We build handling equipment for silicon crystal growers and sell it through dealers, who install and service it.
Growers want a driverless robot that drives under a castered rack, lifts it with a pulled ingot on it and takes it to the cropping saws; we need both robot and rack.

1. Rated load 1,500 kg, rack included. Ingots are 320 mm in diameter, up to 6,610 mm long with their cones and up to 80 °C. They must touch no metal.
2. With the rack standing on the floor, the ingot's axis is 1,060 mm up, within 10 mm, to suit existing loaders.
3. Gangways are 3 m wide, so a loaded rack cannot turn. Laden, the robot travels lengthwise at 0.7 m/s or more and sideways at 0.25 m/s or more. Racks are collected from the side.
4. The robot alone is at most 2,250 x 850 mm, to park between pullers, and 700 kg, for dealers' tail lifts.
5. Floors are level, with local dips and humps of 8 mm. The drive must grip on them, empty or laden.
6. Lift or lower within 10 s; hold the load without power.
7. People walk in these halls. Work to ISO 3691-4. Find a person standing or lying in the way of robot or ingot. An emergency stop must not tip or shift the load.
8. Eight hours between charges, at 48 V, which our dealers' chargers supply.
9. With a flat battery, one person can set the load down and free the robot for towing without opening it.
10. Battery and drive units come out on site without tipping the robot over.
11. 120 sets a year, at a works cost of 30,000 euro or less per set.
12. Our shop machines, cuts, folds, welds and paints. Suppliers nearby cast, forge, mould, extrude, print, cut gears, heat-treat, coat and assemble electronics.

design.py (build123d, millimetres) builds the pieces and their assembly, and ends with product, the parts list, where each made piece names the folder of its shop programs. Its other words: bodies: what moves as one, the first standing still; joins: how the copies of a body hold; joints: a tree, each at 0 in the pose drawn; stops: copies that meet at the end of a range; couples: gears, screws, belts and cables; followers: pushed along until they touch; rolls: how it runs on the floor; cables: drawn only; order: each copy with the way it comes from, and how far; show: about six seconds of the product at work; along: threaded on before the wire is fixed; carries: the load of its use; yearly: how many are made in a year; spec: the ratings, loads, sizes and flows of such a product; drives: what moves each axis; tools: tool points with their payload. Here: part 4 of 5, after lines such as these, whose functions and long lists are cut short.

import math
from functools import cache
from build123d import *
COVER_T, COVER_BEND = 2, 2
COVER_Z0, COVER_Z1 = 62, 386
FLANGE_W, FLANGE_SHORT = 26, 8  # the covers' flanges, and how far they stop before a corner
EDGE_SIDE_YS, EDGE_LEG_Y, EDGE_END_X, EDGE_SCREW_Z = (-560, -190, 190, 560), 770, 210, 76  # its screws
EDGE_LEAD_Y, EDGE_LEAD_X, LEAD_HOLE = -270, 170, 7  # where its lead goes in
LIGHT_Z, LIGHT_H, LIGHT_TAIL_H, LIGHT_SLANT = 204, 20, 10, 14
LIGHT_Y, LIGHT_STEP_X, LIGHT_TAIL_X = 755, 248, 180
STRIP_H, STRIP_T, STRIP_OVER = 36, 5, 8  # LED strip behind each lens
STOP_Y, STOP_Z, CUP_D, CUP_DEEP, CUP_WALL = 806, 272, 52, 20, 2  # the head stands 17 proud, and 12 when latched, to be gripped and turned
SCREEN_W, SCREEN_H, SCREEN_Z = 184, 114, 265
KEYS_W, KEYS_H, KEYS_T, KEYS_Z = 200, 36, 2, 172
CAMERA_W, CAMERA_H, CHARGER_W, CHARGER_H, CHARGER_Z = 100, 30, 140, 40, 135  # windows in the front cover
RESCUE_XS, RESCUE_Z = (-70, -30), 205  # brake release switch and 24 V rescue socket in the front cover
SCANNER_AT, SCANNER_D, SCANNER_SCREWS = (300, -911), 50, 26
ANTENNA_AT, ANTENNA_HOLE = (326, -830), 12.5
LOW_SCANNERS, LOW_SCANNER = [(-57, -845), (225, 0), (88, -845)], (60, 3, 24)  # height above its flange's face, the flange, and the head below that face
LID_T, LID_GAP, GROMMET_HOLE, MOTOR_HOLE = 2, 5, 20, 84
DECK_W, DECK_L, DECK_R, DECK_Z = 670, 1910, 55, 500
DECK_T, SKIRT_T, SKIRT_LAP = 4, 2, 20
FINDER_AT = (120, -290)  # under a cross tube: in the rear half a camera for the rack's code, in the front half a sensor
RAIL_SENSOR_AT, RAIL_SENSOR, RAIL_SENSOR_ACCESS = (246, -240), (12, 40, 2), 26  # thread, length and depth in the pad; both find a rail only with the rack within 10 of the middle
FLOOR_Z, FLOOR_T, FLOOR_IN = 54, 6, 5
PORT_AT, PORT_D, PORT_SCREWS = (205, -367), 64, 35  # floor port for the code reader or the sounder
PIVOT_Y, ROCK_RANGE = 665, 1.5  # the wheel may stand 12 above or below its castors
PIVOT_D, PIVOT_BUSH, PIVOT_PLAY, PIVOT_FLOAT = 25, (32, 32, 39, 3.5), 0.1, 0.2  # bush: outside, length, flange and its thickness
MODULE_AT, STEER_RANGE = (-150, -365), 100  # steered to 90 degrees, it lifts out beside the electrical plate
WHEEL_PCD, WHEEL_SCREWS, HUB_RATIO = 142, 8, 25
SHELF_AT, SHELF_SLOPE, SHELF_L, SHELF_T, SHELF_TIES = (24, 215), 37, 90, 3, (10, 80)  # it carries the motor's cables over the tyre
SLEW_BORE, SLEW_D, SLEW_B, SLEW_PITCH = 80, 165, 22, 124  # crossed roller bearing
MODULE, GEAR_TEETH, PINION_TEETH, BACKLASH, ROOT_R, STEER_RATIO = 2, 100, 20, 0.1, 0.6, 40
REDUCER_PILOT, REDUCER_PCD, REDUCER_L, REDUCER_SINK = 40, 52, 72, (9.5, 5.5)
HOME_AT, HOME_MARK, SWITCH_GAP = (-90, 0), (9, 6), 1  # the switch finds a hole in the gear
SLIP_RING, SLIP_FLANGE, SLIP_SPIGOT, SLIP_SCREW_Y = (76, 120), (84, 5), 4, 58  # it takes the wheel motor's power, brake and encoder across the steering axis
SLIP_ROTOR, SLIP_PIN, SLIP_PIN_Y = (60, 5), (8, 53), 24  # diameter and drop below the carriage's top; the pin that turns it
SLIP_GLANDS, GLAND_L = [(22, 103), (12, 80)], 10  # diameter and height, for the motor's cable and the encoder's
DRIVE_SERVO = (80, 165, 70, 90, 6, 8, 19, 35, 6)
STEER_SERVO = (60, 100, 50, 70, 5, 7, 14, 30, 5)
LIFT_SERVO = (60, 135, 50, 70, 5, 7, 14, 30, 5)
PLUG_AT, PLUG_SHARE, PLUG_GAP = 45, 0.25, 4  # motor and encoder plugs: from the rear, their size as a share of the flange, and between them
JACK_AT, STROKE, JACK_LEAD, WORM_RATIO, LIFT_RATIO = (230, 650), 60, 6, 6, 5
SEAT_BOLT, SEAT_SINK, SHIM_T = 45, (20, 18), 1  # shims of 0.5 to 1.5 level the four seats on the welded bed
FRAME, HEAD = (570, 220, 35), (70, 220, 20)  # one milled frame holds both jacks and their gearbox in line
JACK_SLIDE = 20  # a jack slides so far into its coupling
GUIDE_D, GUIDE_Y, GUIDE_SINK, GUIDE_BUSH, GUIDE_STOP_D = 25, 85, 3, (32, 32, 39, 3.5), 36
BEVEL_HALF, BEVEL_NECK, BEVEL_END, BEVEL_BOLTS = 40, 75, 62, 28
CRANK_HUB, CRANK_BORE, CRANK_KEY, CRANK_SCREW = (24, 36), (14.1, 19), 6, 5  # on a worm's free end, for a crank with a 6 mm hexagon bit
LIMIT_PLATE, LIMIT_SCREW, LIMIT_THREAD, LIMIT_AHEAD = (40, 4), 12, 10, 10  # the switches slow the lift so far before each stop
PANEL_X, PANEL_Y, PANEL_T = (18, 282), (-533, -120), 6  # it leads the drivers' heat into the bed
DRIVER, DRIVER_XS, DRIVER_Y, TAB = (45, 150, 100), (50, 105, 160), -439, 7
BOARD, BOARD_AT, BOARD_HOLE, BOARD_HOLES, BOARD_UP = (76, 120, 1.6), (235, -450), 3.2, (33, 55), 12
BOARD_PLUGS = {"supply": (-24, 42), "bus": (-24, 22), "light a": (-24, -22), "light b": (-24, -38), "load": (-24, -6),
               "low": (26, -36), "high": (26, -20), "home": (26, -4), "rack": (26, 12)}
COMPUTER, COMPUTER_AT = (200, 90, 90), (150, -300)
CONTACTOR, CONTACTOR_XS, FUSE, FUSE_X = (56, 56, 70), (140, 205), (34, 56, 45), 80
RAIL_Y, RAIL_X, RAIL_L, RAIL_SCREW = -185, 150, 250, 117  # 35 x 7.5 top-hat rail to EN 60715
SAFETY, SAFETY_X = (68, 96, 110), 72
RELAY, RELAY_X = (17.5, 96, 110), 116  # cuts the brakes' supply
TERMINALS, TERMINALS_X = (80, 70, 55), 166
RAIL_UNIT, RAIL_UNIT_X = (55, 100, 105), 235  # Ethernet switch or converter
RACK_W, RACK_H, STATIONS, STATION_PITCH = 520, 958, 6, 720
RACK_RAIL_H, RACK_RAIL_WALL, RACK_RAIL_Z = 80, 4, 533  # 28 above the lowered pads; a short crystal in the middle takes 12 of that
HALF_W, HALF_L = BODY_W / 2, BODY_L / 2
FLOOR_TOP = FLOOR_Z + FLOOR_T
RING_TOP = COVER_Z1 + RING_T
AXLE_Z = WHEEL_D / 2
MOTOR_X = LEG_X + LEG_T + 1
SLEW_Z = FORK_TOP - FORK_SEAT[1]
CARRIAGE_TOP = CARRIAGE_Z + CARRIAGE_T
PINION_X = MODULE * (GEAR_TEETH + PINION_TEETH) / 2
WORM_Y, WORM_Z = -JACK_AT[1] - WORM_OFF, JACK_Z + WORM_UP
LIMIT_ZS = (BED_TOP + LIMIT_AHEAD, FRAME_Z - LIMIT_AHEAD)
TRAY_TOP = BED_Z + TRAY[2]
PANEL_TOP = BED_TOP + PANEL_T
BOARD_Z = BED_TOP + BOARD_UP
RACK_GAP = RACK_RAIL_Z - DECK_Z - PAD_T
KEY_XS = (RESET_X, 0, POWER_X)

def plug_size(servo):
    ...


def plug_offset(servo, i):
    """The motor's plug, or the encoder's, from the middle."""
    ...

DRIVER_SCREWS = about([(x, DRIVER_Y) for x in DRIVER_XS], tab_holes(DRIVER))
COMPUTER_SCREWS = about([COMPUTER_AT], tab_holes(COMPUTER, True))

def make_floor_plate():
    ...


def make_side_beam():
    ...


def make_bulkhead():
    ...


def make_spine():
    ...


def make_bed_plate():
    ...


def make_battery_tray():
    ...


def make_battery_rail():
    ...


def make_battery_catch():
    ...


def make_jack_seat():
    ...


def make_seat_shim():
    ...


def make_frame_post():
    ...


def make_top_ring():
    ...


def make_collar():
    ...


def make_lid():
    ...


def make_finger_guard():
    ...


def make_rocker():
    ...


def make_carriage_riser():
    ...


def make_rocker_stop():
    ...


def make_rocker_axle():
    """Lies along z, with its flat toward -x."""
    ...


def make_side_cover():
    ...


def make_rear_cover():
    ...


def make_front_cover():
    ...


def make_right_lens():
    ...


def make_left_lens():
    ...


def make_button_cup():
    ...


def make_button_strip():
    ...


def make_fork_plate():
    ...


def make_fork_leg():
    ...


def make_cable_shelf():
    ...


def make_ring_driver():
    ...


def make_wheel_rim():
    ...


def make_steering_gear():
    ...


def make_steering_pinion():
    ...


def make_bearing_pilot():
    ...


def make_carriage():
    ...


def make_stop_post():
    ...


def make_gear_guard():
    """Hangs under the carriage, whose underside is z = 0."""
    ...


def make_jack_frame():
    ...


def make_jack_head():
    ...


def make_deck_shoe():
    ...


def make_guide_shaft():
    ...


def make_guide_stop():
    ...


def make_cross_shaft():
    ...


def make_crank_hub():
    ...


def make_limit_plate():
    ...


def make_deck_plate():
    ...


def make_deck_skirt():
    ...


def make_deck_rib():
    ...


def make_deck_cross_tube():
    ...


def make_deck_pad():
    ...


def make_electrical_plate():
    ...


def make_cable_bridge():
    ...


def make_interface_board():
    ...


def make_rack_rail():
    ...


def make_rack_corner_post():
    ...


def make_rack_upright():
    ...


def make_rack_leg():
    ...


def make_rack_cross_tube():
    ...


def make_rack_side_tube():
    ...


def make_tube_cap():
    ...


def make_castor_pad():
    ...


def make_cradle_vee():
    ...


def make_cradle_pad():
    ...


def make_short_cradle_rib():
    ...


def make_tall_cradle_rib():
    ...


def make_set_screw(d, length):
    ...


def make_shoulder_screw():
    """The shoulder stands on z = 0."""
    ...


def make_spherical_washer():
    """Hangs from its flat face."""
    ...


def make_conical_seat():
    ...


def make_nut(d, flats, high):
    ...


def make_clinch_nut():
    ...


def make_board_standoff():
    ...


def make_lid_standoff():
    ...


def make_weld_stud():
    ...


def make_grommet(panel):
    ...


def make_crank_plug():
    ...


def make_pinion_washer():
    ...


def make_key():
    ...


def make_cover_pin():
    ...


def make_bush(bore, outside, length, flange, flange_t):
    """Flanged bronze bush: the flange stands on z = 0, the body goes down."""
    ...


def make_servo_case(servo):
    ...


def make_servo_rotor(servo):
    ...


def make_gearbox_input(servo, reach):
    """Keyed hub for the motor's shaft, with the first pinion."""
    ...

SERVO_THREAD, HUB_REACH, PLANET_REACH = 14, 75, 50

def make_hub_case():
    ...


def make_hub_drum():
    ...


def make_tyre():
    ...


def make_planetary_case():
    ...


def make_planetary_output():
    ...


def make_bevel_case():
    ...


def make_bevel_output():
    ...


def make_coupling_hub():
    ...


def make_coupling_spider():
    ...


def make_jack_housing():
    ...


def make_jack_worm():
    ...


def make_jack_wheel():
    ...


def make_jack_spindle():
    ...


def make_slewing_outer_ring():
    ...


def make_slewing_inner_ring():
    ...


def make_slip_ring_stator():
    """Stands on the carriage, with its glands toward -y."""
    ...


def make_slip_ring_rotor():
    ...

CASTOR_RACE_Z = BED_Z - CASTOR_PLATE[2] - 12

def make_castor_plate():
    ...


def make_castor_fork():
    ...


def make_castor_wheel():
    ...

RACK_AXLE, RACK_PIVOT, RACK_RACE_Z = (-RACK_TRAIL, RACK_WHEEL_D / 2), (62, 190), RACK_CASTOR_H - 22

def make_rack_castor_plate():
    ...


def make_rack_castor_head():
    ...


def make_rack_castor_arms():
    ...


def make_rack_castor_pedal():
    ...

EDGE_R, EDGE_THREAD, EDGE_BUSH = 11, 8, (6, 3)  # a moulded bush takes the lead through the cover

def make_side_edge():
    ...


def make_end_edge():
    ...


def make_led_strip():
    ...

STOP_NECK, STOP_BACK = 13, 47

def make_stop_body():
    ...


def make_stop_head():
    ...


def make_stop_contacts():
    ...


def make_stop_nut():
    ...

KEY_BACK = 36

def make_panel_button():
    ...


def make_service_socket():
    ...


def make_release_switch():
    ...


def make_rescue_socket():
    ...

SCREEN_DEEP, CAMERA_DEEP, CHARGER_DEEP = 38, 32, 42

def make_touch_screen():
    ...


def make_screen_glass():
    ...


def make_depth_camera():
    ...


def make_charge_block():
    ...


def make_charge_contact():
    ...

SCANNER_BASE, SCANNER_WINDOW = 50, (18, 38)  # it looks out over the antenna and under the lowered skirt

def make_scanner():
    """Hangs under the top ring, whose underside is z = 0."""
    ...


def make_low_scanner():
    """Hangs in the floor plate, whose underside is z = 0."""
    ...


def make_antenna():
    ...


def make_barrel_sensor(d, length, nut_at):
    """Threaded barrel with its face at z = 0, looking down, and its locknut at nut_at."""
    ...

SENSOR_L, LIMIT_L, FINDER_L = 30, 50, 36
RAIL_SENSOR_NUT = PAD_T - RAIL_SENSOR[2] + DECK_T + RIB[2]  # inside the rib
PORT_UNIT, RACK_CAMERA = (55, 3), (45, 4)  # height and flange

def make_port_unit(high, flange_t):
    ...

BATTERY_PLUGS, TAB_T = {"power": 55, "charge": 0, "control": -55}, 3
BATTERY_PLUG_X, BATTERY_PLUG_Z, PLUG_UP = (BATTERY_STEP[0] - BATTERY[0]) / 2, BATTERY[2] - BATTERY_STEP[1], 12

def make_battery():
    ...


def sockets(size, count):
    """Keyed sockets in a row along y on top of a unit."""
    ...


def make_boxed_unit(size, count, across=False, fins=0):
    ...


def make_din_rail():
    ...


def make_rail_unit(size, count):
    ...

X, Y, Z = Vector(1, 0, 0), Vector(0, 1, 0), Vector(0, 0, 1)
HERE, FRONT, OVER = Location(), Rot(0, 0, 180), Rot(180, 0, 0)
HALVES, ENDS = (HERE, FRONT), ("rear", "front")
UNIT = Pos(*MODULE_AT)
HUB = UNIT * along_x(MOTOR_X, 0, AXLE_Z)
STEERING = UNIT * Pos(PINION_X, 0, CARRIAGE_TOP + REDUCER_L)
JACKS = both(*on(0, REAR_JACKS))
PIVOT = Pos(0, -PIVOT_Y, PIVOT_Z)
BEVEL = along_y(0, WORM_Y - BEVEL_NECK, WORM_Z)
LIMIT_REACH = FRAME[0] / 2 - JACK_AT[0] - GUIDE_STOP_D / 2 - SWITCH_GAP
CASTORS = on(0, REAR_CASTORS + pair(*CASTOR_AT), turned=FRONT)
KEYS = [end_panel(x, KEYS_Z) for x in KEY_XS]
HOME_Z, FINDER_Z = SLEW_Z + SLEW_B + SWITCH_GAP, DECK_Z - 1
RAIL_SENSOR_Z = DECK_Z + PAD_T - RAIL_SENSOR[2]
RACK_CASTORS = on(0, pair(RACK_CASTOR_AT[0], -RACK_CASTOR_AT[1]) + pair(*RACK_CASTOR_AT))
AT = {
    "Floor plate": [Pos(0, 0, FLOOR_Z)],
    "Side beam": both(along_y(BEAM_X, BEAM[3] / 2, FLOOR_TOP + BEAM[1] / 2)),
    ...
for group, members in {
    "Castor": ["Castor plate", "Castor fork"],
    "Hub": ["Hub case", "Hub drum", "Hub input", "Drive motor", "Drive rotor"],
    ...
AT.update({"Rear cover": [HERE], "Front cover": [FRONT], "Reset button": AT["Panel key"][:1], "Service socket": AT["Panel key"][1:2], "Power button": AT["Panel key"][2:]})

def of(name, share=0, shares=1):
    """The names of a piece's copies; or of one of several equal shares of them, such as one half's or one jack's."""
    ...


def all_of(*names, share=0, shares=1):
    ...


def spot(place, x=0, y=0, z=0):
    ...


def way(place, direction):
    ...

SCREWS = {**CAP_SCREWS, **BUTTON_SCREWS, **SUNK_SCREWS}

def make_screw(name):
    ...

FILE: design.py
def joint(name, kind, base, moves, place, axis=Z, **more):
    return {"name": name, "type": kind, "on": base, "moves": moves, "at": spot(place), "axis": way(place, axis), **more}


def joint_list():
    joints = [joint("lift", "slide", "chassis", "deck", Pos(0, 0, DECK_Z), range=[0, STROKE]),
              # The rack is a free trolley: the robot lines up with it by scanners and camera
              joint("rack lift", "slide", "chassis", "rack", Pos(0, 0, RACK_RAIL_Z), range=[0, STROKE - RACK_GAP], lifts_off=True)]
    for end, half in zip(ENDS, HALVES):
        joints += [
            joint(f"{end} rocker", "hinge", "chassis", f"{end} rocker", half * PIVOT, X, range=[-ROCK_RANGE, ROCK_RANGE], holds_by="load"),
            joint(f"{end} steering", "hinge", f"{end} rocker", f"{end} fork", half * UNIT * Pos(0, 0, SLEW_Z + SLEW_B / 2), range=[-STEER_RANGE, STEER_RANGE]),
            joint(f"{end} drive", "hinge", f"{end} fork", f"{end} wheel", half * UNIT * Pos(0, 0, AXLE_Z), X),
            joint(f"{end} drive rotor", "hinge", f"{end} fork", f"{end} drive rotor", half * HUB),
            joint(f"{end} pinion", "hinge", f"{end} rocker", f"{end} pinion", half * STEERING * Pos(0, 0, -REDUCER_L)),
            joint(f"{end} steering rotor", "hinge", f"{end} rocker", f"{end} steering rotor", half * STEERING),
            joint(f"{end} lift shaft", "hinge", "chassis", f"{end} lift shaft", half * Pos(0, WORM_Y, WORM_Z), X),
            joint(f"{end} lift rotor", "hinge", "chassis", f"{end} lift rotor", half * BEVEL),
        ]
    for n, (jack, castor, rack_castor) in enumerate(zip(JACKS, CASTORS, RACK_CASTORS), 1):
        joints += [
            joint(f"jack wheel {n}", "hinge", "chassis", f"jack wheel {n}", jack * Pos(0, 0, WORM_Z)),
            joint(f"castor swivel {n}", "hinge", f"{ENDS[(n - 1) // 2]} rocker", f"castor fork {n}", castor * Pos(0, 0, CASTOR_RACE_Z)),
            joint(f"rack swivel {n}", "hinge", "rack", f"rack fork {n}", rack_castor * Pos(0, 0, RACK_RACE_Z)),
            joint(f"rack roll {n}", "hinge", f"rack fork {n}", f"rack wheel {n}", rack_castor * Pos(0, *RACK_AXLE), X),
        ]
    return joints + [joint(f"castor roll {n}", "hinge", f"castor fork {(n + 1) // 2}", f"castor wheel {n}", wheel) for n, wheel in enumerate(AT["Castor wheel"], 1)]


def geared(follows, drive, ratio, follower, driver, unit=True):
    return {"follows": follows, "drive": drive, "ratio": ratio, "between": [follower, driver], **({"unit": True} if unit else {})}


def couple_list():
    couples = [geared(f"jack wheel {n}", "lift", -360 / JACK_LEAD, f"Jack wheel-{n}", f"Jack spindle-{n}") for n in (1, 2, 3, 4)]
    for n, end in enumerate(ENDS, 1):
        couples += [
            geared(f"{end} drive rotor", f"{end} drive", HUB_RATIO, f"Hub input-{n}", f"Hub drum-{n}"),
            geared(f"{end} pinion", f"{end} steering", -GEAR_TEETH / PINION_TEETH, f"Steering pinion-{n}", f"Steering gear-{n}", unit=False),
            geared(f"{end} steering rotor", f"{end} pinion", STEER_RATIO, f"Planetary input-{n}", f"Planetary output-{n}"),
            geared(f"{end} lift shaft", f"jack wheel {2 * n}", WORM_RATIO, f"Jack worm-{2 * n}", f"Jack wheel-{2 * n}"),
            geared(f"{end} lift rotor", f"{end} lift shaft", LIFT_RATIO, f"Bevel input-{n}", f"Bevel output-{n}"),
        ]
    return couples


def drive_list():
    # Wheel: 3.2 N m x 25 x 0.94. Steering: the reducer's 32 N m x 5 x 0.95.
    # Lift, at each end: 1.27 N m through 5:1, 6:1 and two Tr30 x 6 screws, 22% efficient, against half of 15.7 kN of deck and rated load.
    # The two lift drivers run as a gantry; if their encoders differ by 1 mm or either trips, both stop.
    # By hand, a crank turn is 1 mm, and the shoes let one end lead the other by 10 turns.
    drives = []
    for n, end in enumerate(ENDS, 1):
        drives += [{"joint": "lift", "by": [f"Lift motor-{n}", f"Lift rotor-{n}"], "rated": 8750, "peak": 17500, "speed": 10, "brake": True},
                   {"joint": f"{end} drive", "by": [f"Drive motor-{n}", f"Drive rotor-{n}"], "rated": 75, "peak": 200, "speed": 720, "brake": True},
                   {"joint": f"{end} steering", "by": [f"Steering motor-{n}", f"Steering rotor-{n}"], "rated": 150, "peak": 240, "speed": 90, "brake": False}]
    return drives


def stop_list():
    stops = [{"joint": "lift", "at": 0, "between": ["Guide stop-1", "Bed plate-1"]}, {"joint": "lift", "at": STROKE, "between": ["Guide stop-1", "Jack frame-1"]}]
    for h, end in enumerate(ENDS):
        stops += [{"joint": f"{end} rocker", "at": at, "between": [copy, f"Jack frame-{h + 1}"]} for at, copy in zip((-ROCK_RANGE, ROCK_RANGE), of("Rocker stop", h, 2))]
    return stops


def joined(how, ones, others):
    """Joins each of the first copies to its share of the others, which are as many or fewer."""
    return [[one, others[i * len(others) // len(ones)], how] for i, one in enumerate(ones)]


def join_list():
    covers, posts = all_of("Rear cover", "Front cover"), of("Rack corner post")[:2] + of("Rack upright") + of("Rack corner post")[2:]
    rails, legs, cross, corner = of("Rack rail"), of("Rack leg"), of("Rack cross tube"), of("Rack corner post")
    bars, ties, lows = cross[:STATIONS], cross[STATIONS:2 * STATIONS], cross[2 * STATIONS:]
    ribs = of("Short cradle rib"), of("Tall cradle rib")
    welds = [  # MAG fillet welds; TIG on sheet, projection welds for the studs
        *[(of(name), of("Floor plate")) for name in ("Side beam", "Bulkhead", "Spine")],
        *[(of("Bed plate"), [beam]) for beam in of("Side beam")], *[(of("Bulkhead"), [beam]) for beam in of("Side beam")],
        *[(of(name), of("Bed plate")) for name in ("Bulkhead", "Spine", "Battery rail", "Frame post")], (of("Spine"), of("Bulkhead")[1::2]),
        (of("Carriage riser"), of("Rocker")), (of("Rocker stop"), of("Rocker")),
        (of("Frame post"), of("Top ring")), (of("Collar"), of("Top ring")), (of("Fork leg"), of("Fork plate")), (of("Cable shelf"), of("Fork leg")),
        (of("Ring driver"), of("Fork plate")),
        *[(of("Battery tray"), [beam]) for beam in of("Side beam")], (of("Finger guard"), of("Lid")),
        *[(of(name), of("Deck plate")) for name in ("Deck rib", "Deck cross tube", "Deck skirt")],
        *[(of("Deck cross tube"), [rib]) for rib in of("Deck rib")],
        (of("Button cup"), covers), (of("Weld stud"), covers),
        *[(copies[side::2], [rails[side]]) for copies in (posts, legs) for side in (0, 1)], *[(ties[1:-1], [rail]) for rail in rails],
        (posts, bars), (corner, [ties[0], ties[-1]]), (corner, [lows[0], lows[-1]]), (legs, lows[1:3]),
        (of("Rack side tube"), corner), (of("Rack side tube"), legs), (of("Tube cap"), posts + legs),
        (of("Castor pad"), of("Rack side tube")), (of("Castor pad"), [lows[0], lows[-1]]),
        (posts, of("Cradle vee")), *[(copies, base) for copies in ribs for base in (bars, of("Cradle vee"))],
    ]
    presses = [
        (of("Pivot bush"), of("Jack seat")), (of("Cover pin"), of("Floor plate")), (of("Guide bush"), of("Jack frame")),
        (of("Side cover nut"), of("Side cover")), (of("End cover nut"), covers), (of("Board standoff"), of("Electrical plate")),
    ]
    glues = [(of("LED strip"), covers), (of("Left lens"), of("LED strip")[::2]), (of("Right lens"), of("LED strip")[1::2]),
             (of("Deck pad"), of("Deck plate")), (of("Cradle pad"), of("Cradle vee")),  # elastic polyurethane glue
             (of("Tyre"), of("Wheel rim"))]  # the tread is cast onto the rim over a bonding agent
    clips = [(units, of("DIN rail")) for units in (of("Safety controller"), of("Brake relay"), of("Terminal block"), all_of("Ethernet switch", "Converter"))]
    return [*[j for how, pairs in (("weld", welds), ("press", presses), ("glue", glues), ("clamp", clips)) for ones, others in pairs for j in joined(how, ones, others)],
            *[["Ingot-1", pad, "rests"] for pad in of("Cradle pad")]]


# ---------------------------------------------------------------- order of assembly

def put(copies, direction=Z, travel=120, half=HERE):
    return {"put": copies, "from": way(half, direction), "travel": travel}


def along(copies, moves, half=HERE):
    return {"put": copies, "path": [way(half, move) for move in moves]}


def one_by_one(copies, direction=Z, travel=120):
    return [put([copy], direction, travel) for copy in copies]


def screw_in(name, share=0, shares=1, deep=0):
    """Drives those screws, each along its own axis, at the bottom of a flute so deep."""
    steps = {}
    for copy in of(name, share, shares):
        steps.setdefault(tuple(way(AT[name][int(copy.rpartition("-")[2]) - 1], Z)), []).append(copy)
    return [{"put": copies, "from": list(direction), "travel": SCREWS[name][1] + deep + 2} for direction, copies in steps.items()]


def group(name, steps, direction=Z, travel=500, half=HERE):
    """Built on the bench, then put in as one."""
    return [{"group": name, "steps": steps}, put([f"@{name}"], direction, travel, half)]


def rocker_steps(h):
    def part(*names):
        return all_of(*names, share=h, shares=2)

    name, half = f"{ENDS[h]} rocker", HALVES[h]
    steps = [{"put": part("Rocker")}, put(part("Carriage riser", "Rocker stop")), put(part("Rocker axle")), *screw_in("Axle screw", h, 2)]
    for i, side in ((2 * h, -X), (2 * h + 1, X)):
        steps += group(f"seat {i + 1}", [{"put": of("Jack seat", i, 4)}, put(of("Pivot bush", i, 4), -side, 40, half)], side, 40, half)
    castors = [put(all_of("Castor plate", "Castor fork", "Castor wheel", share=i, shares=4), -Z, 200) for i in (2 * h, 2 * h + 1)]
    screws = part("Castor screw")  # they go up past the wheels, and the castor is swivelled to let the key reach each
    return [put(part("Seat shim"), Z, 250), {"group": name, "steps": steps}, along([f"@{name}"], [40 * Z, 95 * Y - 11 * X, 300 * Z], half),
            *screw_in("Seat screw", h, 2, SEAT_SINK[1]), *castors,
            along(screws[0::4] + screws[3::4], [-27 * Z, 17 * X, -200 * Z]), along(screws[1::4] + screws[2::4], [-27 * Z, -17 * X, -200 * Z])]


def module_steps(h):
    end, half = ENDS[h], HALVES[h]

    def part(*names):
        return all_of(*names, share=h, shares=2)

    def fit(*names, to=Z, travel=120):
        return put(part(*names), to, travel, half)

    def screws(name, deep=0):
        return screw_in(name, h, 2, deep)

    carriage = [
        {"put": part("Carriage")}, fit("Planetary case", "Planetary output", "Planetary input"), *screws("Planetary screw"),
        fit("Steering pinion", to=-Z), fit("Pinion washer", to=-Z), *screws("Pinion screw"),
        fit("Gear guard", to=-Z), *screws("Gear guard screw"), fit("Stop post", to=-Z), *screws("Stop post screw"),
        fit("Steering motor", "Steering rotor"), *screws("Steering motor screw", STEER_SERVO[1]), fit("Home switch"),
    ]
    return group(f"{end} module", [
        {"put": part("Fork leg")}, fit("Cable shelf"), fit("Fork plate"), fit("Ring driver", to=-Z), fit("Slewing outer ring", "Slewing inner ring"), *screws("Outer ring screw"),
        fit("Steering gear"), *screws("Gear screw"), fit("Hub case", "Hub drum", "Hub input", to=-X, travel=200), *screws("Hub screw"),
        fit("Drive motor", "Drive rotor", to=X), *screws("Drive motor screw", DRIVE_SERVO[1]),
        *group(f"{end} wheel", [{"put": part("Wheel rim")}, fit("Tyre", to=-X)], -X, 160, half), *screws("Wheel screw"),  # the tread is poured
        fit("Bearing pilot"), *group(f"{end} carriage", carriage, travel=60), *screws("Inner ring screw"),
        fit("Slip ring stator", "Slip ring rotor", travel=70), *screws("Slip ring screw", SLIP_RING[1]),
    ]) + screws("Carriage screw")


def lift_steps(h):
    end, half = ENDS[h], HALVES[h]
    steps = [
        {"put": of("Jack frame", h, 2)}, put(of("Guide bush", h, 2)),
        put(all_of("Bevel case", "Bevel output", "Bevel input", share=h, shares=2)), *screw_in("Bevel screw", h, 2),
        put(all_of("Lift motor", "Lift rotor", share=h, shares=2), -Y, 60, half), *screw_in("Lift motor screw", h, 2, LIFT_SERVO[1]),
    ]
    for i, side in ((2 * h, -X), (2 * h + 1, X)):
        def part(*names):
            return all_of(*names, share=i, shares=4)

        inner, outer = [all_of("Coupling hub", "Coupling spider", share=2 * i + k, shares=8) for k in (0, 1)][::int(side.X)]
        steps += [
            put(inner, side, 60, half), *group(f"cross shaft {i + 1}", [{"put": part("Cross shaft")}, put(part("Shaft key"), Z, 20)], side, 40, half),
            put(outer, side, 40, half), along(part("Jack housing", "Jack worm", "Jack wheel", "Jack spindle"), [JACK_SLIDE * side, 150 * Z], half),
            *screw_in("Jack bolt", i, 4), put(part("Guide shaft"), Z, 250), put(part("Guide stop"), -Z), *screw_in("Guide stop screw", i, 4),
            put(part("Jack head")), *screw_in("Head screw", i, 4), *screw_in("Guide screw", i, 4),
            put(part("Conical seat", "Spherical washer"), Z, 20), put(part("Deck shoe")), put(part("Shoulder screw"), Z, 60),
        ]
    steps += [put(of("Limit plate", h, 2), X, 30, half), *screw_in("Limit plate screw", h, 2), put(all_of("Deck switch", "Limit switch", share=h, shares=2), X, 50, half),
              put(of("Cable bridge", h, 2)), *screw_in("Bridge screw", h, 2)]
    return group(f"{end} lift set", steps) + screw_in("Frame screw", h, 2) + [put(of("Crank hub", h, 2), X, 80), put(of("Crank screw", h, 2), Y, 10)]


def electrics_steps(h):
    def part(*names):
        return all_of(*names, share=h, shares=2)

    half, screws = HALVES[h], of("Unit screw")
    split = len(DRIVER_SCREWS + COMPUTER_SCREWS)
    return group(f"{ENDS[h]} electrics", [
        {"put": part("Electrical plate")}, put(part("Board standoff"), -Z, 20), put(part("Plate grommet"), Z, 20), put(part("DIN rail")), *screw_in("Rail screw", h, 2),
        put(part("Safety controller", "Brake relay", "Terminal block") + of(("Ethernet switch", "Converter")[h]), X, 260, half),
        put(part("Servo driver") + all_of(*(("Computer",), ("Main fuse", "Contactor"))[h])), put((screws[:split], screws[split:])[h], Z, 10),
        put(part("Interface board")), *screw_in("Board screw", h, 2),
    ], travel=300) + screw_in("Plate screw", h, 2)


def cover_steps(h):
    def part(*names):
        return all_of(*names, share=h, shares=2)

    end, half = ENDS[h], HALVES[h]
    side = [{"put": part("Side cover")}, put(part("Side cover nut"), -Z, 10), put(part("Side edge"), X, 30, half), *screw_in("Side edge screw", h, 2)]
    steps = [{"put": of(("Rear cover", "Front cover")[h])}, put(part("Weld stud"), Y, 30, half)]
    sides = [(2 * h, -X), (2 * h + 1, X)]
    steps += [put(of("Button cup", i, 4), -out, 40, half) for i, out in sides] + [put(part("End cover nut"), -Z, 10)]
    for (i, out), lens in zip(sides, ("Left lens", "Right lens")):
        steps += [put(of("LED strip", i, 4), (Y - out).normalized(), 15, half), put(part(lens), (out - Y).normalized(), 30, half),
                  put(all_of("Stop button body", "Stop button head", share=i, shares=4), out, 60, half),
                  put(of("Stop button nut", i, 4), -out, 20, half), put(of("Stop button contacts", i, 4), -out, 20, half)]
    if h == 0:
        steps += [put(all_of("Touch screen", "Screen glass"), Y, 30), put(of("Button strip"), -Y, 20),
                  put(all_of("Reset button", "Service socket", "Power button"), -Y, 50), put(of("Panel nut")[:len(KEYS)], Y, 45)]
    else:
        steps += [put(of("Depth camera"), -Y, 30), put(all_of("Charge block", "Plus contact", "Minus contact"), -Y, 30),
                  put(all_of("Release switch", "Rescue socket"), Y, 50), put(of("Panel nut")[len(KEYS):], -Y, 45)]
    steps += [put(part("Crank plug"), X, 10), put(part("Stud nut"), Y, 15, half), put(part("End edge"), -Y, 340, half), *screw_in("Leg edge screw", h, 2), *screw_in("End edge screw", h, 2)]
    upright = {"at": spot(half, HALF_W - FLANGE_W, 0, COVER_Z0), "axis": way(half, Y), "angle": 5}  # set on its pins leaning out, then stood up
    return [{"group": f"{end} side cover", "steps": side}, {**along([f"@{end} side cover"], [15 * Z, 80 * X], half), "turn": upright},
            *group(f"{end} end cover", steps, -Y, 340, half)]


def rack_steps():
    cross = of("Rack cross tube")
    steps = [{"put": of("Rack rail")[:1]}, put(cross[STATIONS + 1:2 * STATIONS - 1], X), put(of("Rack rail")[1:], X), put(of("Rack upright")), put(of("Rack leg"), -Z),
             put(cross[-3:-1], -Z, 400), put(of("Rack side tube"), -Z, 400), put(of("Rack corner post", 0, 2), -Y), put(of("Rack corner post", 1, 2), Y),
             put([cross[0], cross[STATIONS], cross[-4]], -Y), put([cross[STATIONS - 1], cross[2 * STATIONS - 1], cross[-1]], Y), put(cross[1:STATIONS - 1], Z, 150),
             put(all_of("Short cradle rib", "Tall cradle rib")), put(of("Cradle vee")), put(of("Tube cap")[:-4]), put(of("Tube cap")[-4:], -Z, 15),
             put(of("Castor pad"), -Z, 100), put(of("Cradle pad"))]
    steps += [put(all_of("Rack castor plate", "Rack castor head", "Rack castor arms", "Rack castor pedal", "Rack castor wheel", share=i, shares=4), -Z, 100) for i in range(4)]
    bolts = of("Rack castor screw")  # set with a spanner from the side
    steps += [along(bolts[0::4] + bolts[3::4], [-17 * Z, -60 * X]), along(bolts[1::4] + bolts[2::4], [-17 * Z, 60 * X])]
    return group("rack", steps, travel=600)  # in use the robot drives in under it from the side


def order_list():
    deck = [{"put": of("Deck plate")}, put(of("Deck rib"), -Z), put(of("Deck cross tube"), -Z), *one_by_one(of("Deck skirt"), -Z),
            put(all_of("Rack sensor", "Rail sensor", "Rack camera"), -Z, 80), *screw_in("Camera screw")]
    return [
        {"put": of("Floor plate")}, put(of("Side beam")), put(of("Bulkhead"), Z, 150), put(of("Spine"), Z, 150), put(of("Bed plate")),
        put(of("Battery tray")), put(all_of("Battery rail", "Frame post")), put(of("Top ring")), *one_by_one(of("Collar")), put(of("Cover pin"), -Z, 20),
        *rocker_steps(0), *rocker_steps(1), *module_steps(0), *module_steps(1), put(all_of("Code reader", "Sounder"), Z, 400), *screw_in("Port screw"),
        put(of("Low scanner"), -Z, 70), *screw_in("Low scanner screw"),
        *electrics_steps(0), *electrics_steps(1), *lift_steps(0), *lift_steps(1),
        put(of("Battery"), -X, 740), *screw_in("Battery screw"), put(of("Battery catch"), -X, 40), *screw_in("Catch screw"),
        *[along([copy], [-60 * Z, -200 * Y], half) for copy, half in zip(of("Laser scanner"), HALVES)], *screw_in("Scanner screw"), put(of("Antenna"), Z, 30),
        *[along([copy], [-20 * Z, 100 * X], half) for copy, half in zip(of("Antenna nut"), HALVES)],
        *cover_steps(0), *cover_steps(1), *screw_in("Top cover screw"),
        put(of("Lid standoff"), Z, 60), *group("lid", [{"put": of("Lid")}, *one_by_one(of("Finger guard"))], travel=120), *screw_in("Lid screw"), put(of("Lid grommet"), Z, 20),
        *group("deck", deck, travel=100), *screw_in("Deck screw"), put(of("Deck pad")),
        *rack_steps(), put(of("Ingot"), Z, 200),
    ]


# ---------------------------------------------------------------- harness

BEND = 3.6  # bend radius in cable diameters
POWER, MINUS, MOTOR, FEEDBACK, SIGNAL, GUARD = "#b02018 rubber", "#202022 rubber", "#e07818 rubber", "#2f8a46 rubber", "#70747a rubber", "#d8b818 rubber"


def cable(d, finish, points, half=HERE, moving=()):
    """A cable round the given corners. moving: the bodies of its first corners; the rest lie on the chassis."""
    points = [Vector(spot(half, *p)) for p in points]
    ways = [(b - a).normalized() for a, b in zip(points, points[1:])]
    bodies = [*moving, *["chassis"] * (len(points) - len(moving))]
    through = [(bodies[0], points[0], ways[0])]
    for body, point, a, b in zip(bodies[1:], points[1:], ways, ways[1:]):
        back = BEND * d * math.tan(math.radians(a.get_angle(b)) / 2)
        through += [(body, point - a * back, a), (body, point + b * back, b)]
    through.append((bodies[-1], points[-1], ways[-1]))
    return {"d": d, "finish": finish, "through": [[body, [round(v, 2) for v in point], [round(v, 4) for v in to]] for body, point, to in through]}


def arch(lead, z, socket, *via):
    """From the end of lead up to the height z, by way of the points via, and down into socket."""
    lead = lead if isinstance(lead, list) else [lead]
    return [*lead, *[(*p[:2], z) for p in (lead[-1], *via, socket)], socket]


def socket(at, size, count, i, dx=0):
    return at[0] + dx, at[1] + sockets(size, count)[i][1], PANEL_TOP + size[2] + PLUG_UP


def ahead(point):
    return -point[0], -point[1], *point[2:]


def beside(point, dx):
    return point[0] + dx, *point[1:]


def driver(n, i):
    return socket((DRIVER_XS[n], DRIVER_Y), DRIVER, 4, i)


def guard(i, dx):
    return socket((SAFETY_X, RAIL_Y), SAFETY, 4, i, dx)


def relay(i):
    return socket((RELAY_X, RAIL_Y), RELAY, 4, i)


def terminal(i, dx):
    return socket((TERMINALS_X, RAIL_Y), TERMINALS, 3, i, dx)


def rail_unit(i, dx=0):
    return socket((RAIL_UNIT_X, RAIL_Y), RAIL_UNIT, 4, i, dx)


def computer(i, dx):
    return socket(COMPUTER_AT, COMPUTER, 2, i, dx)


def board(plug):
    return BOARD_AT[0] + BOARD_PLUGS[plug][0], BOARD_AT[1] + BOARD_PLUGS[plug][1], BOARD_Z + BOARD[2]

def half_cables(h):
    end, (mx, my) = ENDS[h], MODULE_AT
    runs = []
    for i, (d, finish) in enumerate(((14, MOTOR), (6, FEEDBACK))):
        off, slope = plug_offset(DRIVE_SERVO, i), math.radians(SHELF_SLOPE)
        plug_x, plug_z = mx + MOTOR_X + DRIVE_SERVO[1] - PLUG_AT, AXLE_Z + (DRIVE_SERVO[0] + plug_size(DRIVE_SERVO)) / 2
        shelf_z = SHELF_AT[1] + d / 2 / math.cos(slope)
        to_rotor = [(plug_x, my + off, plug_z), (mx + SHELF_AT[0] + (shelf_z - plug_z) / math.tan(slope), my + off, plug_z),
                    *[(mx + 12, my + off / 2, z) for z in (shelf_z + (SHELF_AT[0] - 12) * math.tan(slope), CARRIAGE_TOP - SLIP_ROTOR[1])]]
        runs.append((d, finish, to_rotor, [f"{end} fork"] * len(to_rotor)))
        (x, y, _), z = driver(0, i), CARRIAGE_TOP + SLIP_GLANDS[i][1]
        runs.append((d, finish, [(mx, my - SLIP_RING[0] / 2 - GLAND_L, z), (mx, y, z), (x, y, z), driver(0, i)], [f"{end} rocker"]))
        off = plug_offset(STEER_SERVO, i)
        plug = (mx + PINION_X + STEER_SERVO[0] / 2 + plug_size(STEER_SERVO), my + off, CARRIAGE_TOP + REDUCER_L + STEER_SERVO[1] - 34)
        runs.append((7 - i, finish, [plug, (70 + 45 * i, *plug[1:]), (*driver(2, i)[:2], plug[2]), driver(2, i)], [f"{end} rocker"]))
        plug = (-off, WORM_Y - BEVEL_NECK - LIFT_SERVO[1] + 34, WORM_Z + LIFT_SERVO[0] / 2 + plug_size(LIFT_SERVO))
        runs.append((7 - i, finish, arch(plug, 422 + 8 * i, driver(1, i), (100 + off, -740))))
    runs += [(5, FEEDBACK, arch(beside(driver(n, 1), 10), z, guard(0, dx))) for n, z, dx in ((0, 380, -11), (2, 386, 0))]
    runs += [(8, POWER, arch(terminal(0, dx), 350 + 10 * n, driver(n, 2))) for n, dx in enumerate((-24, 0, 24))]
    runs += [(5, SIGNAL, arch(beside(driver(n, 3), 6), 336, beside(driver(n + 1, 3), -6))) for n in (0, 1)]
    runs += [
        (5, SIGNAL, arch(beside(driver(0, 3), -6), 344, guard(0, -22))),
        (5, SIGNAL, arch(beside(driver(2, 3), 6), 336, board("bus"))),
        (5, POWER, arch(terminal(1, 26), 328, board("supply"))),
        (5, POWER, arch(terminal(1, -26), 342, guard(2, 10))),
        (5, POWER, arch(terminal(0, -12), 372, driver(1, 3))),
        (4, SIGNAL, arch((mx + HOME_AT[0], my + HOME_AT[1], HOME_Z + SENSOR_L), 380, board("home"), (mx - 40, my - 95), (150, -545)), [f"{end} rocker"]),
    ]
    x, y = FRAME[0] / 2 - LIMIT_REACH + LIMIT_L, GUIDE_Y - JACK_AT[1]
    low, high = [[(x, y, z), (x + 26 - 8 * i, y, z)] for i, z in enumerate(LIMIT_ZS)]
    (end_x, end_y), (side_x, side_y), (second_x, second_y), top = *LOW_SCANNERS, FLOOR_Z + LOW_SCANNER[0]
    round_bed = [(end_x, end_y, top), (end_x, end_y, 150), (-104, -935, 150), (-104, -935, 345), (-104, -860, 345)]
    under_bed = [(side_x, side_y, top), (side_x, side_y, 134), (180, -80, 134), (180, -180, 134), (*beside(PORT_AT, -4), 134)]
    loop = [(*RAIL_SENSOR_AT, RAIL_SENSOR_Z - RAIL_SENSOR[1]), (*RAIL_SENSOR_AT, 374), (RAIL_SENSOR_AT[0] - 40, -140, 374), (*guard(3, 24)[:2], 374), guard(3, 24)]
    runs += [
        (4, GUARD, arch(low, 358, guard(3, 12), (280, -520), (276, -150))),
        (4, SIGNAL, arch(guard(2, -12), 364, board("low"))),
        (4, SIGNAL, arch(high, 338, board("high"), (255, -530))),
        (4, GUARD, loop, ["deck"]),  # the lift draws it up through the lid
        (5, GUARD, arch(round_bed, 392, guard(3, -24), (28, -560), (28, -200))),
        (5, GUARD, arch(under_bed, 396, guard(3, -12))),
        (5, GUARD, arch((second_x, second_y, top), 134, (end_x + 19, end_y, top))),  # through the spine's window to the first scanner
        (4, GUARD, arch(guard(2, 23), 348, relay(3))),
        (5, POWER, arch(terminal(2, 12), 356, relay(2))),
        *[(5, POWER, arch(relay(n), 378 + 6 * n, beside(driver(n, 2), 11))) for n in (0, 1)],
    ]
    for i, (hand, plug) in enumerate(((-1, "light a"), (1, "light b"))):
        x, y = hand * (HALF_W - COVER_T - STRIP_T), -LIGHT_Y - 15
        runs.append((4, SIGNAL, arch([(x, y, LIGHT_Z), (hand * 322, y, LIGHT_Z), (hand * 322, y, 330), (hand * 150, y, 330)], 404 + 6 * i, board(plug), (130 + 20 * i, -600))))
        x = hand * (HALF_W - COVER_T - CUP_DEEP - STOP_BACK)
        runs.append((6, GUARD, arch([(x, -STOP_Y - 12, STOP_Z), (hand * 150, -STOP_Y - 12, STOP_Z)], 398 + 16 * i, guard(1, -20 + 14 * i), (124 + 10 * i, -640))))
    runs += [
        (4, GUARD, arch([(HALF_W - EDGE_BUSH[1], EDGE_LEAD_Y, EDGE_SCREW_Z), (HALF_W - 20, EDGE_LEAD_Y, EDGE_SCREW_Z)], 346, guard(1, 22))),
        (4, GUARD, arch([(EDGE_LEAD_X, EDGE_BUSH[1] - HALF_L, EDGE_SCREW_Z), (EDGE_LEAD_X, 24 - HALF_L, EDGE_SCREW_Z), (EDGE_LEAD_X, 24 - HALF_L, 300), (EDGE_LEAD_X, -860, 300)], 390, guard(1, 8))),
        (6, GUARD, arch([(*SCANNER_AT, COVER_Z1 - SCANNER_BASE), (*SCANNER_AT, 305), (195, -850, 305)], 424, guard(0, 10), (160, -740))),
    ]
    return [cable(d, finish, points, HALVES[h], *moving) for d, finish, points, *moving in runs]


def shared_cables():
    def battery(plug, dy):
        return BATTERY_PLUG_X, BATTERY_PLUGS[plug] + dy, TRAY_TOP + BATTERY_PLUG_Z + PLUG_UP

    def fuse(i, dx=0):
        return ahead(socket((FUSE_X, COMPUTER_AT[1]), FUSE, 2, i, dx))

    def contactor(n, i, dx):
        return ahead(socket((CONTACTOR_XS[n], COMPUTER_AT[1]), CONTACTOR, 2, i, dx))

    antenna = [(*ANTENNA_AT, RING_TOP - 12), (*ANTENNA_AT, 350), (186, -835, 350)]
    scanner = [(SCANNER_AT[0], SCANNER_AT[1] - 14, z) for z in (COVER_Z1 - SCANNER_BASE, 296)] + [(150, -850, 296)]
    port, back = (*beside(PORT_AT, 4), FLOOR_TOP + PORT_UNIT[0]), -HALF_L
    runs = [
        (8, POWER, arch(battery("power", 10), 420, fuse(1, 4))), (8, MINUS, arch(battery("power", -10), 402, ahead(terminal(1, -13)))),
        (8, POWER, arch(fuse(0), 320, contactor(0, 0, 0))), (8, POWER, arch(contactor(0, 1, -12), 320, contactor(1, 1, 12))),
        (8, POWER, arch(contactor(1, 0, 0), 388, ahead(terminal(1, 0)))),
        *[(d, finish, arch(ahead(terminal(2, dx)), z, terminal(2, dx))) for d, finish, dx, z in ((8, POWER, 0, 412), (8, MINUS, -13, 400), (6, POWER, -26, 390))],
        (6, POWER, arch(fuse(1, -7), 356, ahead(rail_unit(0)))), (6, POWER, arch(ahead(rail_unit(3)), 342, ahead(terminal(2, 24)))),
        (4, GUARD, arch(contactor(0, 1, 10), 338, ahead(guard(2, -20)))), (4, GUARD, arch(contactor(1, 1, -10), 344, ahead(guard(2, -4)))),
        (6, GUARD, arch(ahead(guard(3, 0)), 430, guard(3, 0))),
        (5, SIGNAL, arch(battery("control", 10), 404, computer(1, -60))), (5, SIGNAL, arch(guard(0, 22), 352, computer(1, -20))),
        (5, POWER, arch(terminal(1, 0), 334, computer(1, 10))), (5, POWER, arch(terminal(2, 24), 338, rail_unit(3))),
        (5, SIGNAL, arch(computer(1, 55), 340, rail_unit(0, -12))),
        (5, SIGNAL, arch(port, 362, rail_unit(0, 12))), (4, SIGNAL, arch(ahead(port), 300, ahead(board("load")))),
        (4, SIGNAL, arch(antenna, 432, computer(0, 50), (176, -720))),
        (4, SIGNAL, arch([ahead(p) for p in antenna], 432, computer(1, -40), (-176, 720), (-176, 120))),
        (6, SIGNAL, arch([(60, back + SCREEN_DEEP, SCREEN_Z), (60, -850, SCREEN_Z)], 408, computer(0, -50))),
        (5, POWER, arch([(70, back + SCREEN_DEEP, SCREEN_Z), (70, -850, SCREEN_Z)], 374, terminal(0, 12))),
        (6, SIGNAL, arch([(-44, HALF_L - CAMERA_DEEP, SCREEN_Z), (-44, 850, SCREEN_Z)], 416, rail_unit(2), (-84, 600), (-84, 100))),
        (5, SIGNAL, arch(scanner, 418, rail_unit(1, -12), (146, -740), (146, -560))),
        (5, SIGNAL, arch([ahead(p) for p in scanner], 418, rail_unit(2, -14), (-146, 740), (-146, 100))),
    ]
    for x, (z, to, by) in zip(RESCUE_XS, ((384, guard(0, 22), (-100, 310)), (428, terminal(1, 13), (-80, 230)))):  # brake release switch, rescue socket
        y = HALF_L - KEY_BACK
        runs.append((5, POWER, arch([(-x, y, RESCUE_Z), (-x, y - 26, RESCUE_Z), (-x, y - 26, 246), (40 - x, 860, 246)], z, ahead(to), (40 - x, 700), by)))
    for x, finish, dy in ((-68, POWER, 10), (-58, MINUS, -10)):
        lead = [(x, -back - 30, CHARGER_Z + CHARGER_H / 2 + 3), (x, -back - 30, 222), (x, 830, 222)]
        runs.append((8, finish, arch(lead, 428, battery("charge", dy), (x, 330 + dy), (x - 200, 150 + dy))))
    keys = [(-60, 394, guard(2, -20), (60, -620)), (44, 399, computer(0, -10), (68, -620)), (76, 416, battery("control", -10), (76, -620), (76, -130))]
    for x, (rise, z, *to) in zip(KEY_XS, keys):  # reset button, service socket, power button
        y = back - KEYS_T + KEY_BACK
        runs.append((4, SIGNAL, arch([(x, y, KEYS_Z), (x, y + 26, KEYS_Z), (x, y + 26, 215), (rise, -870, 215)], z, *to)))
    for half, z, to in ((HERE, DECK_Z - DECK_T - RACK_CAMERA[0], rail_unit(1, 12)), (FRONT, FINDER_Z - FINDER_L, board("rack"))):
        loop = [(*FINDER_AT, z), (*FINDER_AT, 366), (FINDER_AT[0] + 70, FINDER_AT[1] - 30, 366), (*to[:2], 366), to]  # the lift draws it up through the lid
        runs.append((4, SIGNAL, loop, half, ["deck"]))
    return [cable(*run) for run in runs]


if __name__ == "__main__":
    assembly = Compound(children=[
        *[at * make_floor_plate() for at in AT["Floor plate"]],  # Floor plate
        *[at * make_side_beam() for at in AT["Side beam"]],  # Side beam
        *[at * make_bulkhead() for at in AT["Bulkhead"]],  # Bulkhead
        *[at * make_spine() for at in AT["Spine"]],  # Spine
        *[at * make_bed_plate() for at in AT["Bed plate"]],  # Bed plate
        *[at * make_battery_tray() for at in AT["Battery tray"]],  # Battery tray
        *[at * make_battery_rail() for at in AT["Battery rail"]],  # Battery rail
        *[at * make_frame_post() for at in AT["Frame post"]],  # Frame post
        *[at * make_top_ring() for at in AT["Top ring"]],  # Top ring
        *[at * make_collar() for at in AT["Collar"]],  # Collar
        *[at * make_cover_pin() for at in AT["Cover pin"]],  # Cover pin
        *[at * make_rocker() for at in AT["Rocker"]],  # Rocker
        *[at * make_carriage_riser() for at in AT["Carriage riser"]],  # Carriage riser
        *[at * make_rocker_stop() for at in AT["Rocker stop"]],  # Rocker stop
        *[at * make_rocker_axle() for at in AT["Rocker axle"]],  # Rocker axle
        *[at * make_screw("Axle screw") for at in AT["Axle screw"]],  # Axle screw
        *[at * make_bush(PIVOT_D, *PIVOT_BUSH) for at in AT["Pivot bush"]],  # Pivot bush
        *[at * make_seat_shim() for at in AT["Seat shim"]],  # Seat shim
        *[at * make_jack_seat() for at in AT["Jack seat"]],  # Jack seat
        *[at * make_screw("Seat screw") for at in AT["Seat screw"]],  # Seat screw
        *[at * make_castor_plate() for at in AT["Castor plate"]],  # Castor plate
        *[at * make_castor_fork() for at in AT["Castor fork"]],  # Castor fork
        *[at * make_castor_wheel() for at in AT["Castor wheel"]],  # Castor wheel
        *[at * make_screw("Castor screw") for at in AT["Castor screw"]],  # Castor screw
        *[at * make_fork_plate() for at in AT["Fork plate"]],  # Fork plate
        *[at * make_fork_leg() for at in AT["Fork leg"]],  # Fork leg
        *[at * make_cable_shelf() for at in AT["Cable shelf"]],  # Cable shelf
        *[at * make_ring_driver() for at in AT["Ring driver"]],  # Ring driver
        *[at * make_hub_case() for at in AT["Hub case"]],  # Hub case
        *[at * make_hub_drum() for at in AT["Hub drum"]],  # Hub drum
        *[at * make_gearbox_input(DRIVE_SERVO, HUB_REACH) for at in AT["Hub input"]],  # Hub input
        *[at * make_screw("Hub screw") for at in AT["Hub screw"]],  # Hub screw
        *[at * make_servo_case(DRIVE_SERVO) for at in AT["Drive motor"]],  # Drive motor
        *[at * make_servo_rotor(DRIVE_SERVO) for at in AT["Drive rotor"]],  # Drive rotor
        *[at * make_screw("Drive motor screw") for at in AT["Drive motor screw"]],  # Drive motor screw
        *[at * make_wheel_rim() for at in AT["Wheel rim"]],  # Wheel rim
        *[at * make_tyre() for at in AT["Tyre"]],  # Tyre
        *[at * make_screw("Wheel screw") for at in AT["Wheel screw"]],  # Wheel screw
        *[at * make_slewing_outer_ring() for at in AT["Slewing outer ring"]],  # Slewing outer ring
        *[at * make_slewing_inner_ring() for at in AT["Slewing inner ring"]],  # Slewing inner ring
        *[at * make_screw("Outer ring screw") for at in AT["Outer ring screw"]],  # Outer ring screw
        *[at * make_steering_gear() for at in AT["Steering gear"]],  # Steering gear
        *[at * make_screw("Gear screw") for at in AT["Gear screw"]],  # Gear screw
        *[at * make_bearing_pilot() for at in AT["Bearing pilot"]],  # Bearing pilot
        *[at * make_carriage() for at in AT["Carriage"]],  # Carriage
        *[at * make_screw("Inner ring screw") for at in AT["Inner ring screw"]],  # Inner ring screw
        *[at * make_planetary_case() for at in AT["Planetary case"]],  # Planetary case
        *[at * make_planetary_output() for at in AT["Planetary output"]],  # Planetary output
        *[at * make_gearbox_input(STEER_SERVO, PLANET_REACH) for at in AT["Planetary input"]],  # Planetary input
        *[at * make_screw("Planetary screw") for at in AT["Planetary screw"]],  # Planetary screw
        *[at * make_servo_case(STEER_SERVO) for at in AT["Steering motor"]],  # Steering motor
        *[at * make_servo_rotor(STEER_SERVO) for at in AT["Steering rotor"]],  # Steering rotor
        *[at * make_screw("Steering motor screw") for at in AT["Steering motor screw"]],  # Steering motor screw
        *[at * make_steering_pinion() for at in AT["Steering pinion"]],  # Steering pinion
        *[at * make_pinion_washer() for at in AT["Pinion washer"]],  # Pinion washer
        *[at * make_screw("Pinion screw") for at in AT["Pinion screw"]],  # Pinion screw
        *[at * make_barrel_sensor(8, SENSOR_L, CARRIAGE_TOP - HOME_Z) for at in AT["Home switch"]],  # Home switch
        *[at * make_stop_post() for at in AT["Stop post"]],  # Stop post
        *[at * make_screw("Stop post screw") for at in AT["Stop post screw"]],  # Stop post screw
        *[at * make_gear_guard() for at in AT["Gear guard"]],  # Gear guard
        *[at * make_screw("Gear guard screw") for at in AT["Gear guard screw"]],  # Gear guard screw
        *[at * make_screw("Carriage screw") for at in AT["Carriage screw"]],  # Carriage screw
        *[at * make_slip_ring_stator() for at in AT["Slip ring stator"]],  # Slip ring stator
        *[at * make_slip_ring_rotor() for at in AT["Slip ring rotor"]],  # Slip ring rotor
        *[at * make_screw("Slip ring screw") for at in AT["Slip ring screw"]],  # Slip ring screw
        *[at * make_jack_frame() for at in AT["Jack frame"]],  # Jack frame
        *[at * make_screw("Frame screw") for at in AT["Frame screw"]],  # Frame screw
        *[at * make_bush(GUIDE_D, *GUIDE_BUSH) for at in AT["Guide bush"]],  # Guide bush
        *[at * make_jack_housing() for at in AT["Jack housing"]],  # Jack housing
        *[at * make_jack_worm() for at in AT["Jack worm"]],  # Jack worm
        *[at * make_jack_wheel() for at in AT["Jack wheel"]],  # Jack wheel
        *[at * make_jack_spindle() for at in AT["Jack spindle"]],  # Jack spindle
        *[at * make_screw("Jack bolt") for at in AT["Jack bolt"]],  # Jack bolt
        *[at * make_jack_head() for at in AT["Jack head"]],  # Jack head
        *[at * make_screw("Head screw") for at in AT["Head screw"]],  # Head screw
        *[at * make_guide_shaft() for at in AT["Guide shaft"]],  # Guide shaft
        *[at * make_screw("Guide screw") for at in AT["Guide screw"]],  # Guide screw
        *[at * make_guide_stop() for at in AT["Guide stop"]],  # Guide stop
        *[at * make_screw("Guide stop screw") for at in AT["Guide stop screw"]],  # Guide stop screw
        *[at * make_conical_seat() for at in AT["Conical seat"]],  # Conical seat
        *[at * make_spherical_washer() for at in AT["Spherical washer"]],  # Spherical washer
        *[at * make_deck_shoe() for at in AT["Deck shoe"]],  # Deck shoe
        *[at * make_shoulder_screw() for at in AT["Shoulder screw"]],  # Shoulder screw
        *[at * make_bevel_case() for at in AT["Bevel case"]],  # Bevel case
        *[at * make_bevel_output() for at in AT["Bevel output"]],  # Bevel output
        *[at * make_gearbox_input(LIFT_SERVO, PLANET_REACH) for at in AT["Bevel input"]],  # Bevel input
        *[at * make_screw("Bevel screw") for at in AT["Bevel screw"]],  # Bevel screw
        *[at * make_servo_case(LIFT_SERVO) for at in AT["Lift motor"]],  # Lift motor
        *[at * make_servo_rotor(LIFT_SERVO) for at in AT["Lift rotor"]],  # Lift rotor
        *[at * make_screw("Lift motor screw") for at in AT["Lift motor screw"]],  # Lift motor screw
        *[at * make_cross_shaft() for at in AT["Cross shaft"]],  # Cross shaft
        *[at * make_key() for at in AT["Shaft key"]],  # Shaft key
        *[at * make_coupling_hub() for at in AT["Coupling hub"]],  # Coupling hub
        *[at * make_coupling_spider() for at in AT["Coupling spider"]],  # Coupling spider
        *[at * make_limit_plate() for at in AT["Limit plate"]],  # Limit plate
        *[at * make_screw("Limit plate screw") for at in AT["Limit plate screw"]],  # Limit plate screw
        *[at * make_barrel_sensor(8, LIMIT_L, LIMIT_REACH + LIMIT_PLATE[1]) for at in AT["Deck switch"]],  # Deck switch
        *[at * make_barrel_sensor(8, LIMIT_L, LIMIT_REACH + LIMIT_PLATE[1]) for at in AT["Limit switch"]],  # Limit switch
        *[at * make_crank_hub() for at in AT["Crank hub"]],  # Crank hub
        *[at * make_set_screw(CRANK_SCREW, CRANK_SCREW) for at in AT["Crank screw"]],  # Crank screw
        *[at * make_deck_plate() for at in AT["Deck plate"]],  # Deck plate
        *[at * make_deck_skirt() for at in AT["Deck skirt"]],  # Deck skirt
        *[at * make_deck_rib() for at in AT["Deck rib"]],  # Deck rib
        *[at * make_deck_cross_tube() for at in AT["Deck cross tube"]],  # Deck cross tube
        *[at * make_screw("Deck screw") for at in AT["Deck screw"]],  # Deck screw
        *[at * make_deck_pad() for at in AT["Deck pad"]],  # Deck pad
        *[at * make_port_unit(*RACK_CAMERA) for at in AT["Rack camera"]],  # Rack camera
        *[at * make_screw("Camera screw") for at in AT["Camera screw"]],  # Camera screw
        *[at * make_barrel_sensor(18, FINDER_L, FINDER_Z - DECK_Z + DECK_T) for at in AT["Rack sensor"]],  # Rack sensor
        *[at * make_barrel_sensor(*RAIL_SENSOR[:2], RAIL_SENSOR_NUT) for at in AT["Rail sensor"]],  # Rail sensor
        *[at * make_battery() for at in AT["Battery"]],  # Battery
        *[at * make_screw("Battery screw") for at in AT["Battery screw"]],  # Battery screw
        *[at * make_battery_catch() for at in AT["Battery catch"]],  # Battery catch
        *[at * make_screw("Catch screw") for at in AT["Catch screw"]],  # Catch screw
        *[at * make_port_unit(*PORT_UNIT) for at in AT["Code reader"]],  # Code reader
        *[at * make_port_unit(*PORT_UNIT) for at in AT["Sounder"]],  # Sounder
        *[at * make_screw("Port screw") for at in AT["Port screw"]],  # Port screw
        *[at * make_electrical_plate() for at in AT["Electrical plate"]],  # Electrical plate
        *[at * make_screw("Plate screw") for at in AT["Plate screw"]],  # Plate screw
        *[at * make_cable_bridge() for at in AT["Cable bridge"]],  # Cable bridge
        *[at * make_screw("Bridge screw") for at in AT["Bridge screw"]],  # Bridge screw
        *[at * make_grommet(PANEL_T) for at in AT["Plate grommet"]],  # Plate grommet
        *[at * make_boxed_unit(DRIVER, 4, fins=7) for at in AT["Servo driver"]],  # Servo driver
        *[at * make_boxed_unit(COMPUTER, 2, across=True, fins=7) for at in AT["Computer"]],  # Computer
        *[at * make_boxed_unit(FUSE, 2) for at in AT["Main fuse"]],  # Main fuse
        *[at * make_boxed_unit(CONTACTOR, 2) for at in AT["Contactor"]],  # Contactor
        *[at * make_screw("Unit screw") for at in AT["Unit screw"]],  # Unit screw
        *[at * make_din_rail() for at in AT["DIN rail"]],  # DIN rail
        *[at * make_screw("Rail screw") for at in AT["Rail screw"]],  # Rail screw
        *[at * make_rail_unit(SAFETY, 4) for at in AT["Safety controller"]],  # Safety controller
        *[at * make_rail_unit(RELAY, 4) for at in AT["Brake relay"]],  # Brake relay
        *[at * make_rail_unit(TERMINALS, 3) for at in AT["Terminal block"]],  # Terminal block
        *[at * make_rail_unit(RAIL_UNIT, 4) for at in AT["Ethernet switch"]],  # Ethernet switch
        *[at * make_rail_unit(RAIL_UNIT, 4) for at in AT["Converter"]],  # Converter
        *[at * make_board_standoff() for at in AT["Board standoff"]],  # Board standoff
        *[at * make_interface_board() for at in AT["Interface board"]],  # Interface board
        *[at * make_screw("Board screw") for at in AT["Board screw"]],  # Board screw
        *[at * make_scanner() for at in AT["Laser scanner"]],  # Laser scanner
        *[at * make_screw("Scanner screw") for at in AT["Scanner screw"]],  # Scanner screw
        *[at * make_low_scanner() for at in AT["Low scanner"]],  # Low scanner
        *[at * make_screw("Low scanner screw") for at in AT["Low scanner screw"]],  # Low scanner screw
        *[at * make_antenna() for at in AT["Antenna"]],  # Antenna
        *[at * make_nut(12, 17, 4) for at in AT["Antenna nut"]],  # Antenna nut
        *[at * make_side_cover() for at in AT["Side cover"]],  # Side cover
        *[at * make_rear_cover() for at in AT["Rear cover"]],  # Rear cover
        *[at * make_front_cover() for at in AT["Front cover"]],  # Front cover
        *[at * make_clinch_nut() for at in AT["Side cover nut"]],  # Side cover nut
        *[at * make_clinch_nut() for at in AT["End cover nut"]],  # End cover nut
        *[at * make_screw("Top cover screw") for at in AT["Top cover screw"]],  # Top cover screw
        *[at * make_side_edge() for at in AT["Side edge"]],  # Side edge
        *[at * make_end_edge() for at in AT["End edge"]],  # End edge
        *[at * make_screw("Side edge screw") for at in AT["Side edge screw"]],  # Side edge screw
        *[at * make_screw("Leg edge screw") for at in AT["Leg edge screw"]],  # Leg edge screw
        *[at * make_screw("End edge screw") for at in AT["End edge screw"]],  # End edge screw
        *[at * make_left_lens() for at in AT["Left lens"]],  # Left lens
        *[at * make_right_lens() for at in AT["Right lens"]],  # Right lens
        *[at * make_led_strip() for at in AT["LED strip"]],  # LED strip
        *[at * make_button_cup() for at in AT["Button cup"]],  # Button cup
        *[at * make_stop_body() for at in AT["Stop button body"]],  # Stop button body
        *[at * make_stop_head() for at in AT["Stop button head"]],  # Stop button head
        *[at * make_stop_contacts() for at in AT["Stop button contacts"]],  # Stop button contacts
        *[at * make_stop_nut() for at in AT["Stop button nut"]],  # Stop button nut
        *[at * make_weld_stud() for at in AT["Weld stud"]],  # Weld stud
        *[at * make_nut(4, 7, 3.2) for at in AT["Stud nut"]],  # Stud nut
        *[at * make_touch_screen() for at in AT["Touch screen"]],  # Touch screen
        *[at * make_screen_glass() for at in AT["Screen glass"]],  # Screen glass
        *[at * make_button_strip() for at in AT["Button strip"]],  # Button strip
        *[at * make_panel_button() for at in AT["Reset button"]],  # Reset button
        *[at * make_service_socket() for at in AT["Service socket"]],  # Service socket
        *[at * make_panel_button() for at in AT["Power button"]],  # Power button
        *[at * make_release_switch() for at in AT["Release switch"]],  # Release switch
        *[at * make_rescue_socket() for at in AT["Rescue socket"]],  # Rescue socket
        *[at * make_crank_plug() for at in AT["Crank plug"]],  # Crank plug
        *[at * make_nut(19, 22, 3) for at in AT["Panel nut"]],  # Panel nut
        *[at * make_depth_camera() for at in AT["Depth camera"]],  # Depth camera
        *[at * make_charge_block() for at in AT["Charge block"]],  # Charge block
        *[at * make_charge_contact() for at in AT["Plus contact"]],  # Plus contact
        *[at * make_charge_contact() for at in AT["Minus contact"]],  # Minus contact
        *[at * make_lid_standoff() for at in AT["Lid standoff"]],  # Lid standoff
        *[at * make_lid() for at in AT["Lid"]],  # Lid
        *[at * make_finger_guard() for at in AT["Finger guard"]],  # Finger guard
        *[at * make_grommet(LID_T) for at in AT["Lid grommet"]],  # Lid grommet
        *[at * make_screw("Lid screw") for at in AT["Lid screw"]],  # Lid screw
        *[at * make_rack_rail() for at in AT["Rack rail"]],  # Rack rail
        *[at * make_rack_corner_post() for at in AT["Rack corner post"]],  # Rack corner post
        *[at * make_rack_upright() for at in AT["Rack upright"]],  # Rack upright
        *[at * make_rack_leg() for at in AT["Rack leg"]],  # Rack leg
        *[at * make_rack_cross_tube() for at in AT["Rack cross tube"]],  # Rack cross tube
        *[at * make_rack_side_tube() for at in AT["Rack side tube"]],  # Rack side tube
        *[at * make_tube_cap() for at in AT["Tube cap"]],  # Tube cap
        *[at * make_castor_pad() for at in AT["Castor pad"]],  # Castor pad
        *[at * make_cradle_vee() for at in AT["Cradle vee"]],  # Cradle vee
        *[at * make_short_cradle_rib() for at in AT["Short cradle rib"]],  # Short cradle rib
        *[at * make_tall_cradle_rib() for at in AT["Tall cradle rib"]],  # Tall cradle rib
        *[at * make_cradle_pad() for at in AT["Cradle pad"]],  # Cradle pad
        *[at * make_rack_castor_plate() for at in AT["Rack castor plate"]],  # Rack castor plate
        *[at * make_rack_castor_head() for at in AT["Rack castor head"]],  # Rack castor head
        *[at * make_rack_castor_arms() for at in AT["Rack castor arms"]],  # Rack castor arms
        *[at * make_rack_castor_pedal() for at in AT["Rack castor pedal"]],  # Rack castor pedal
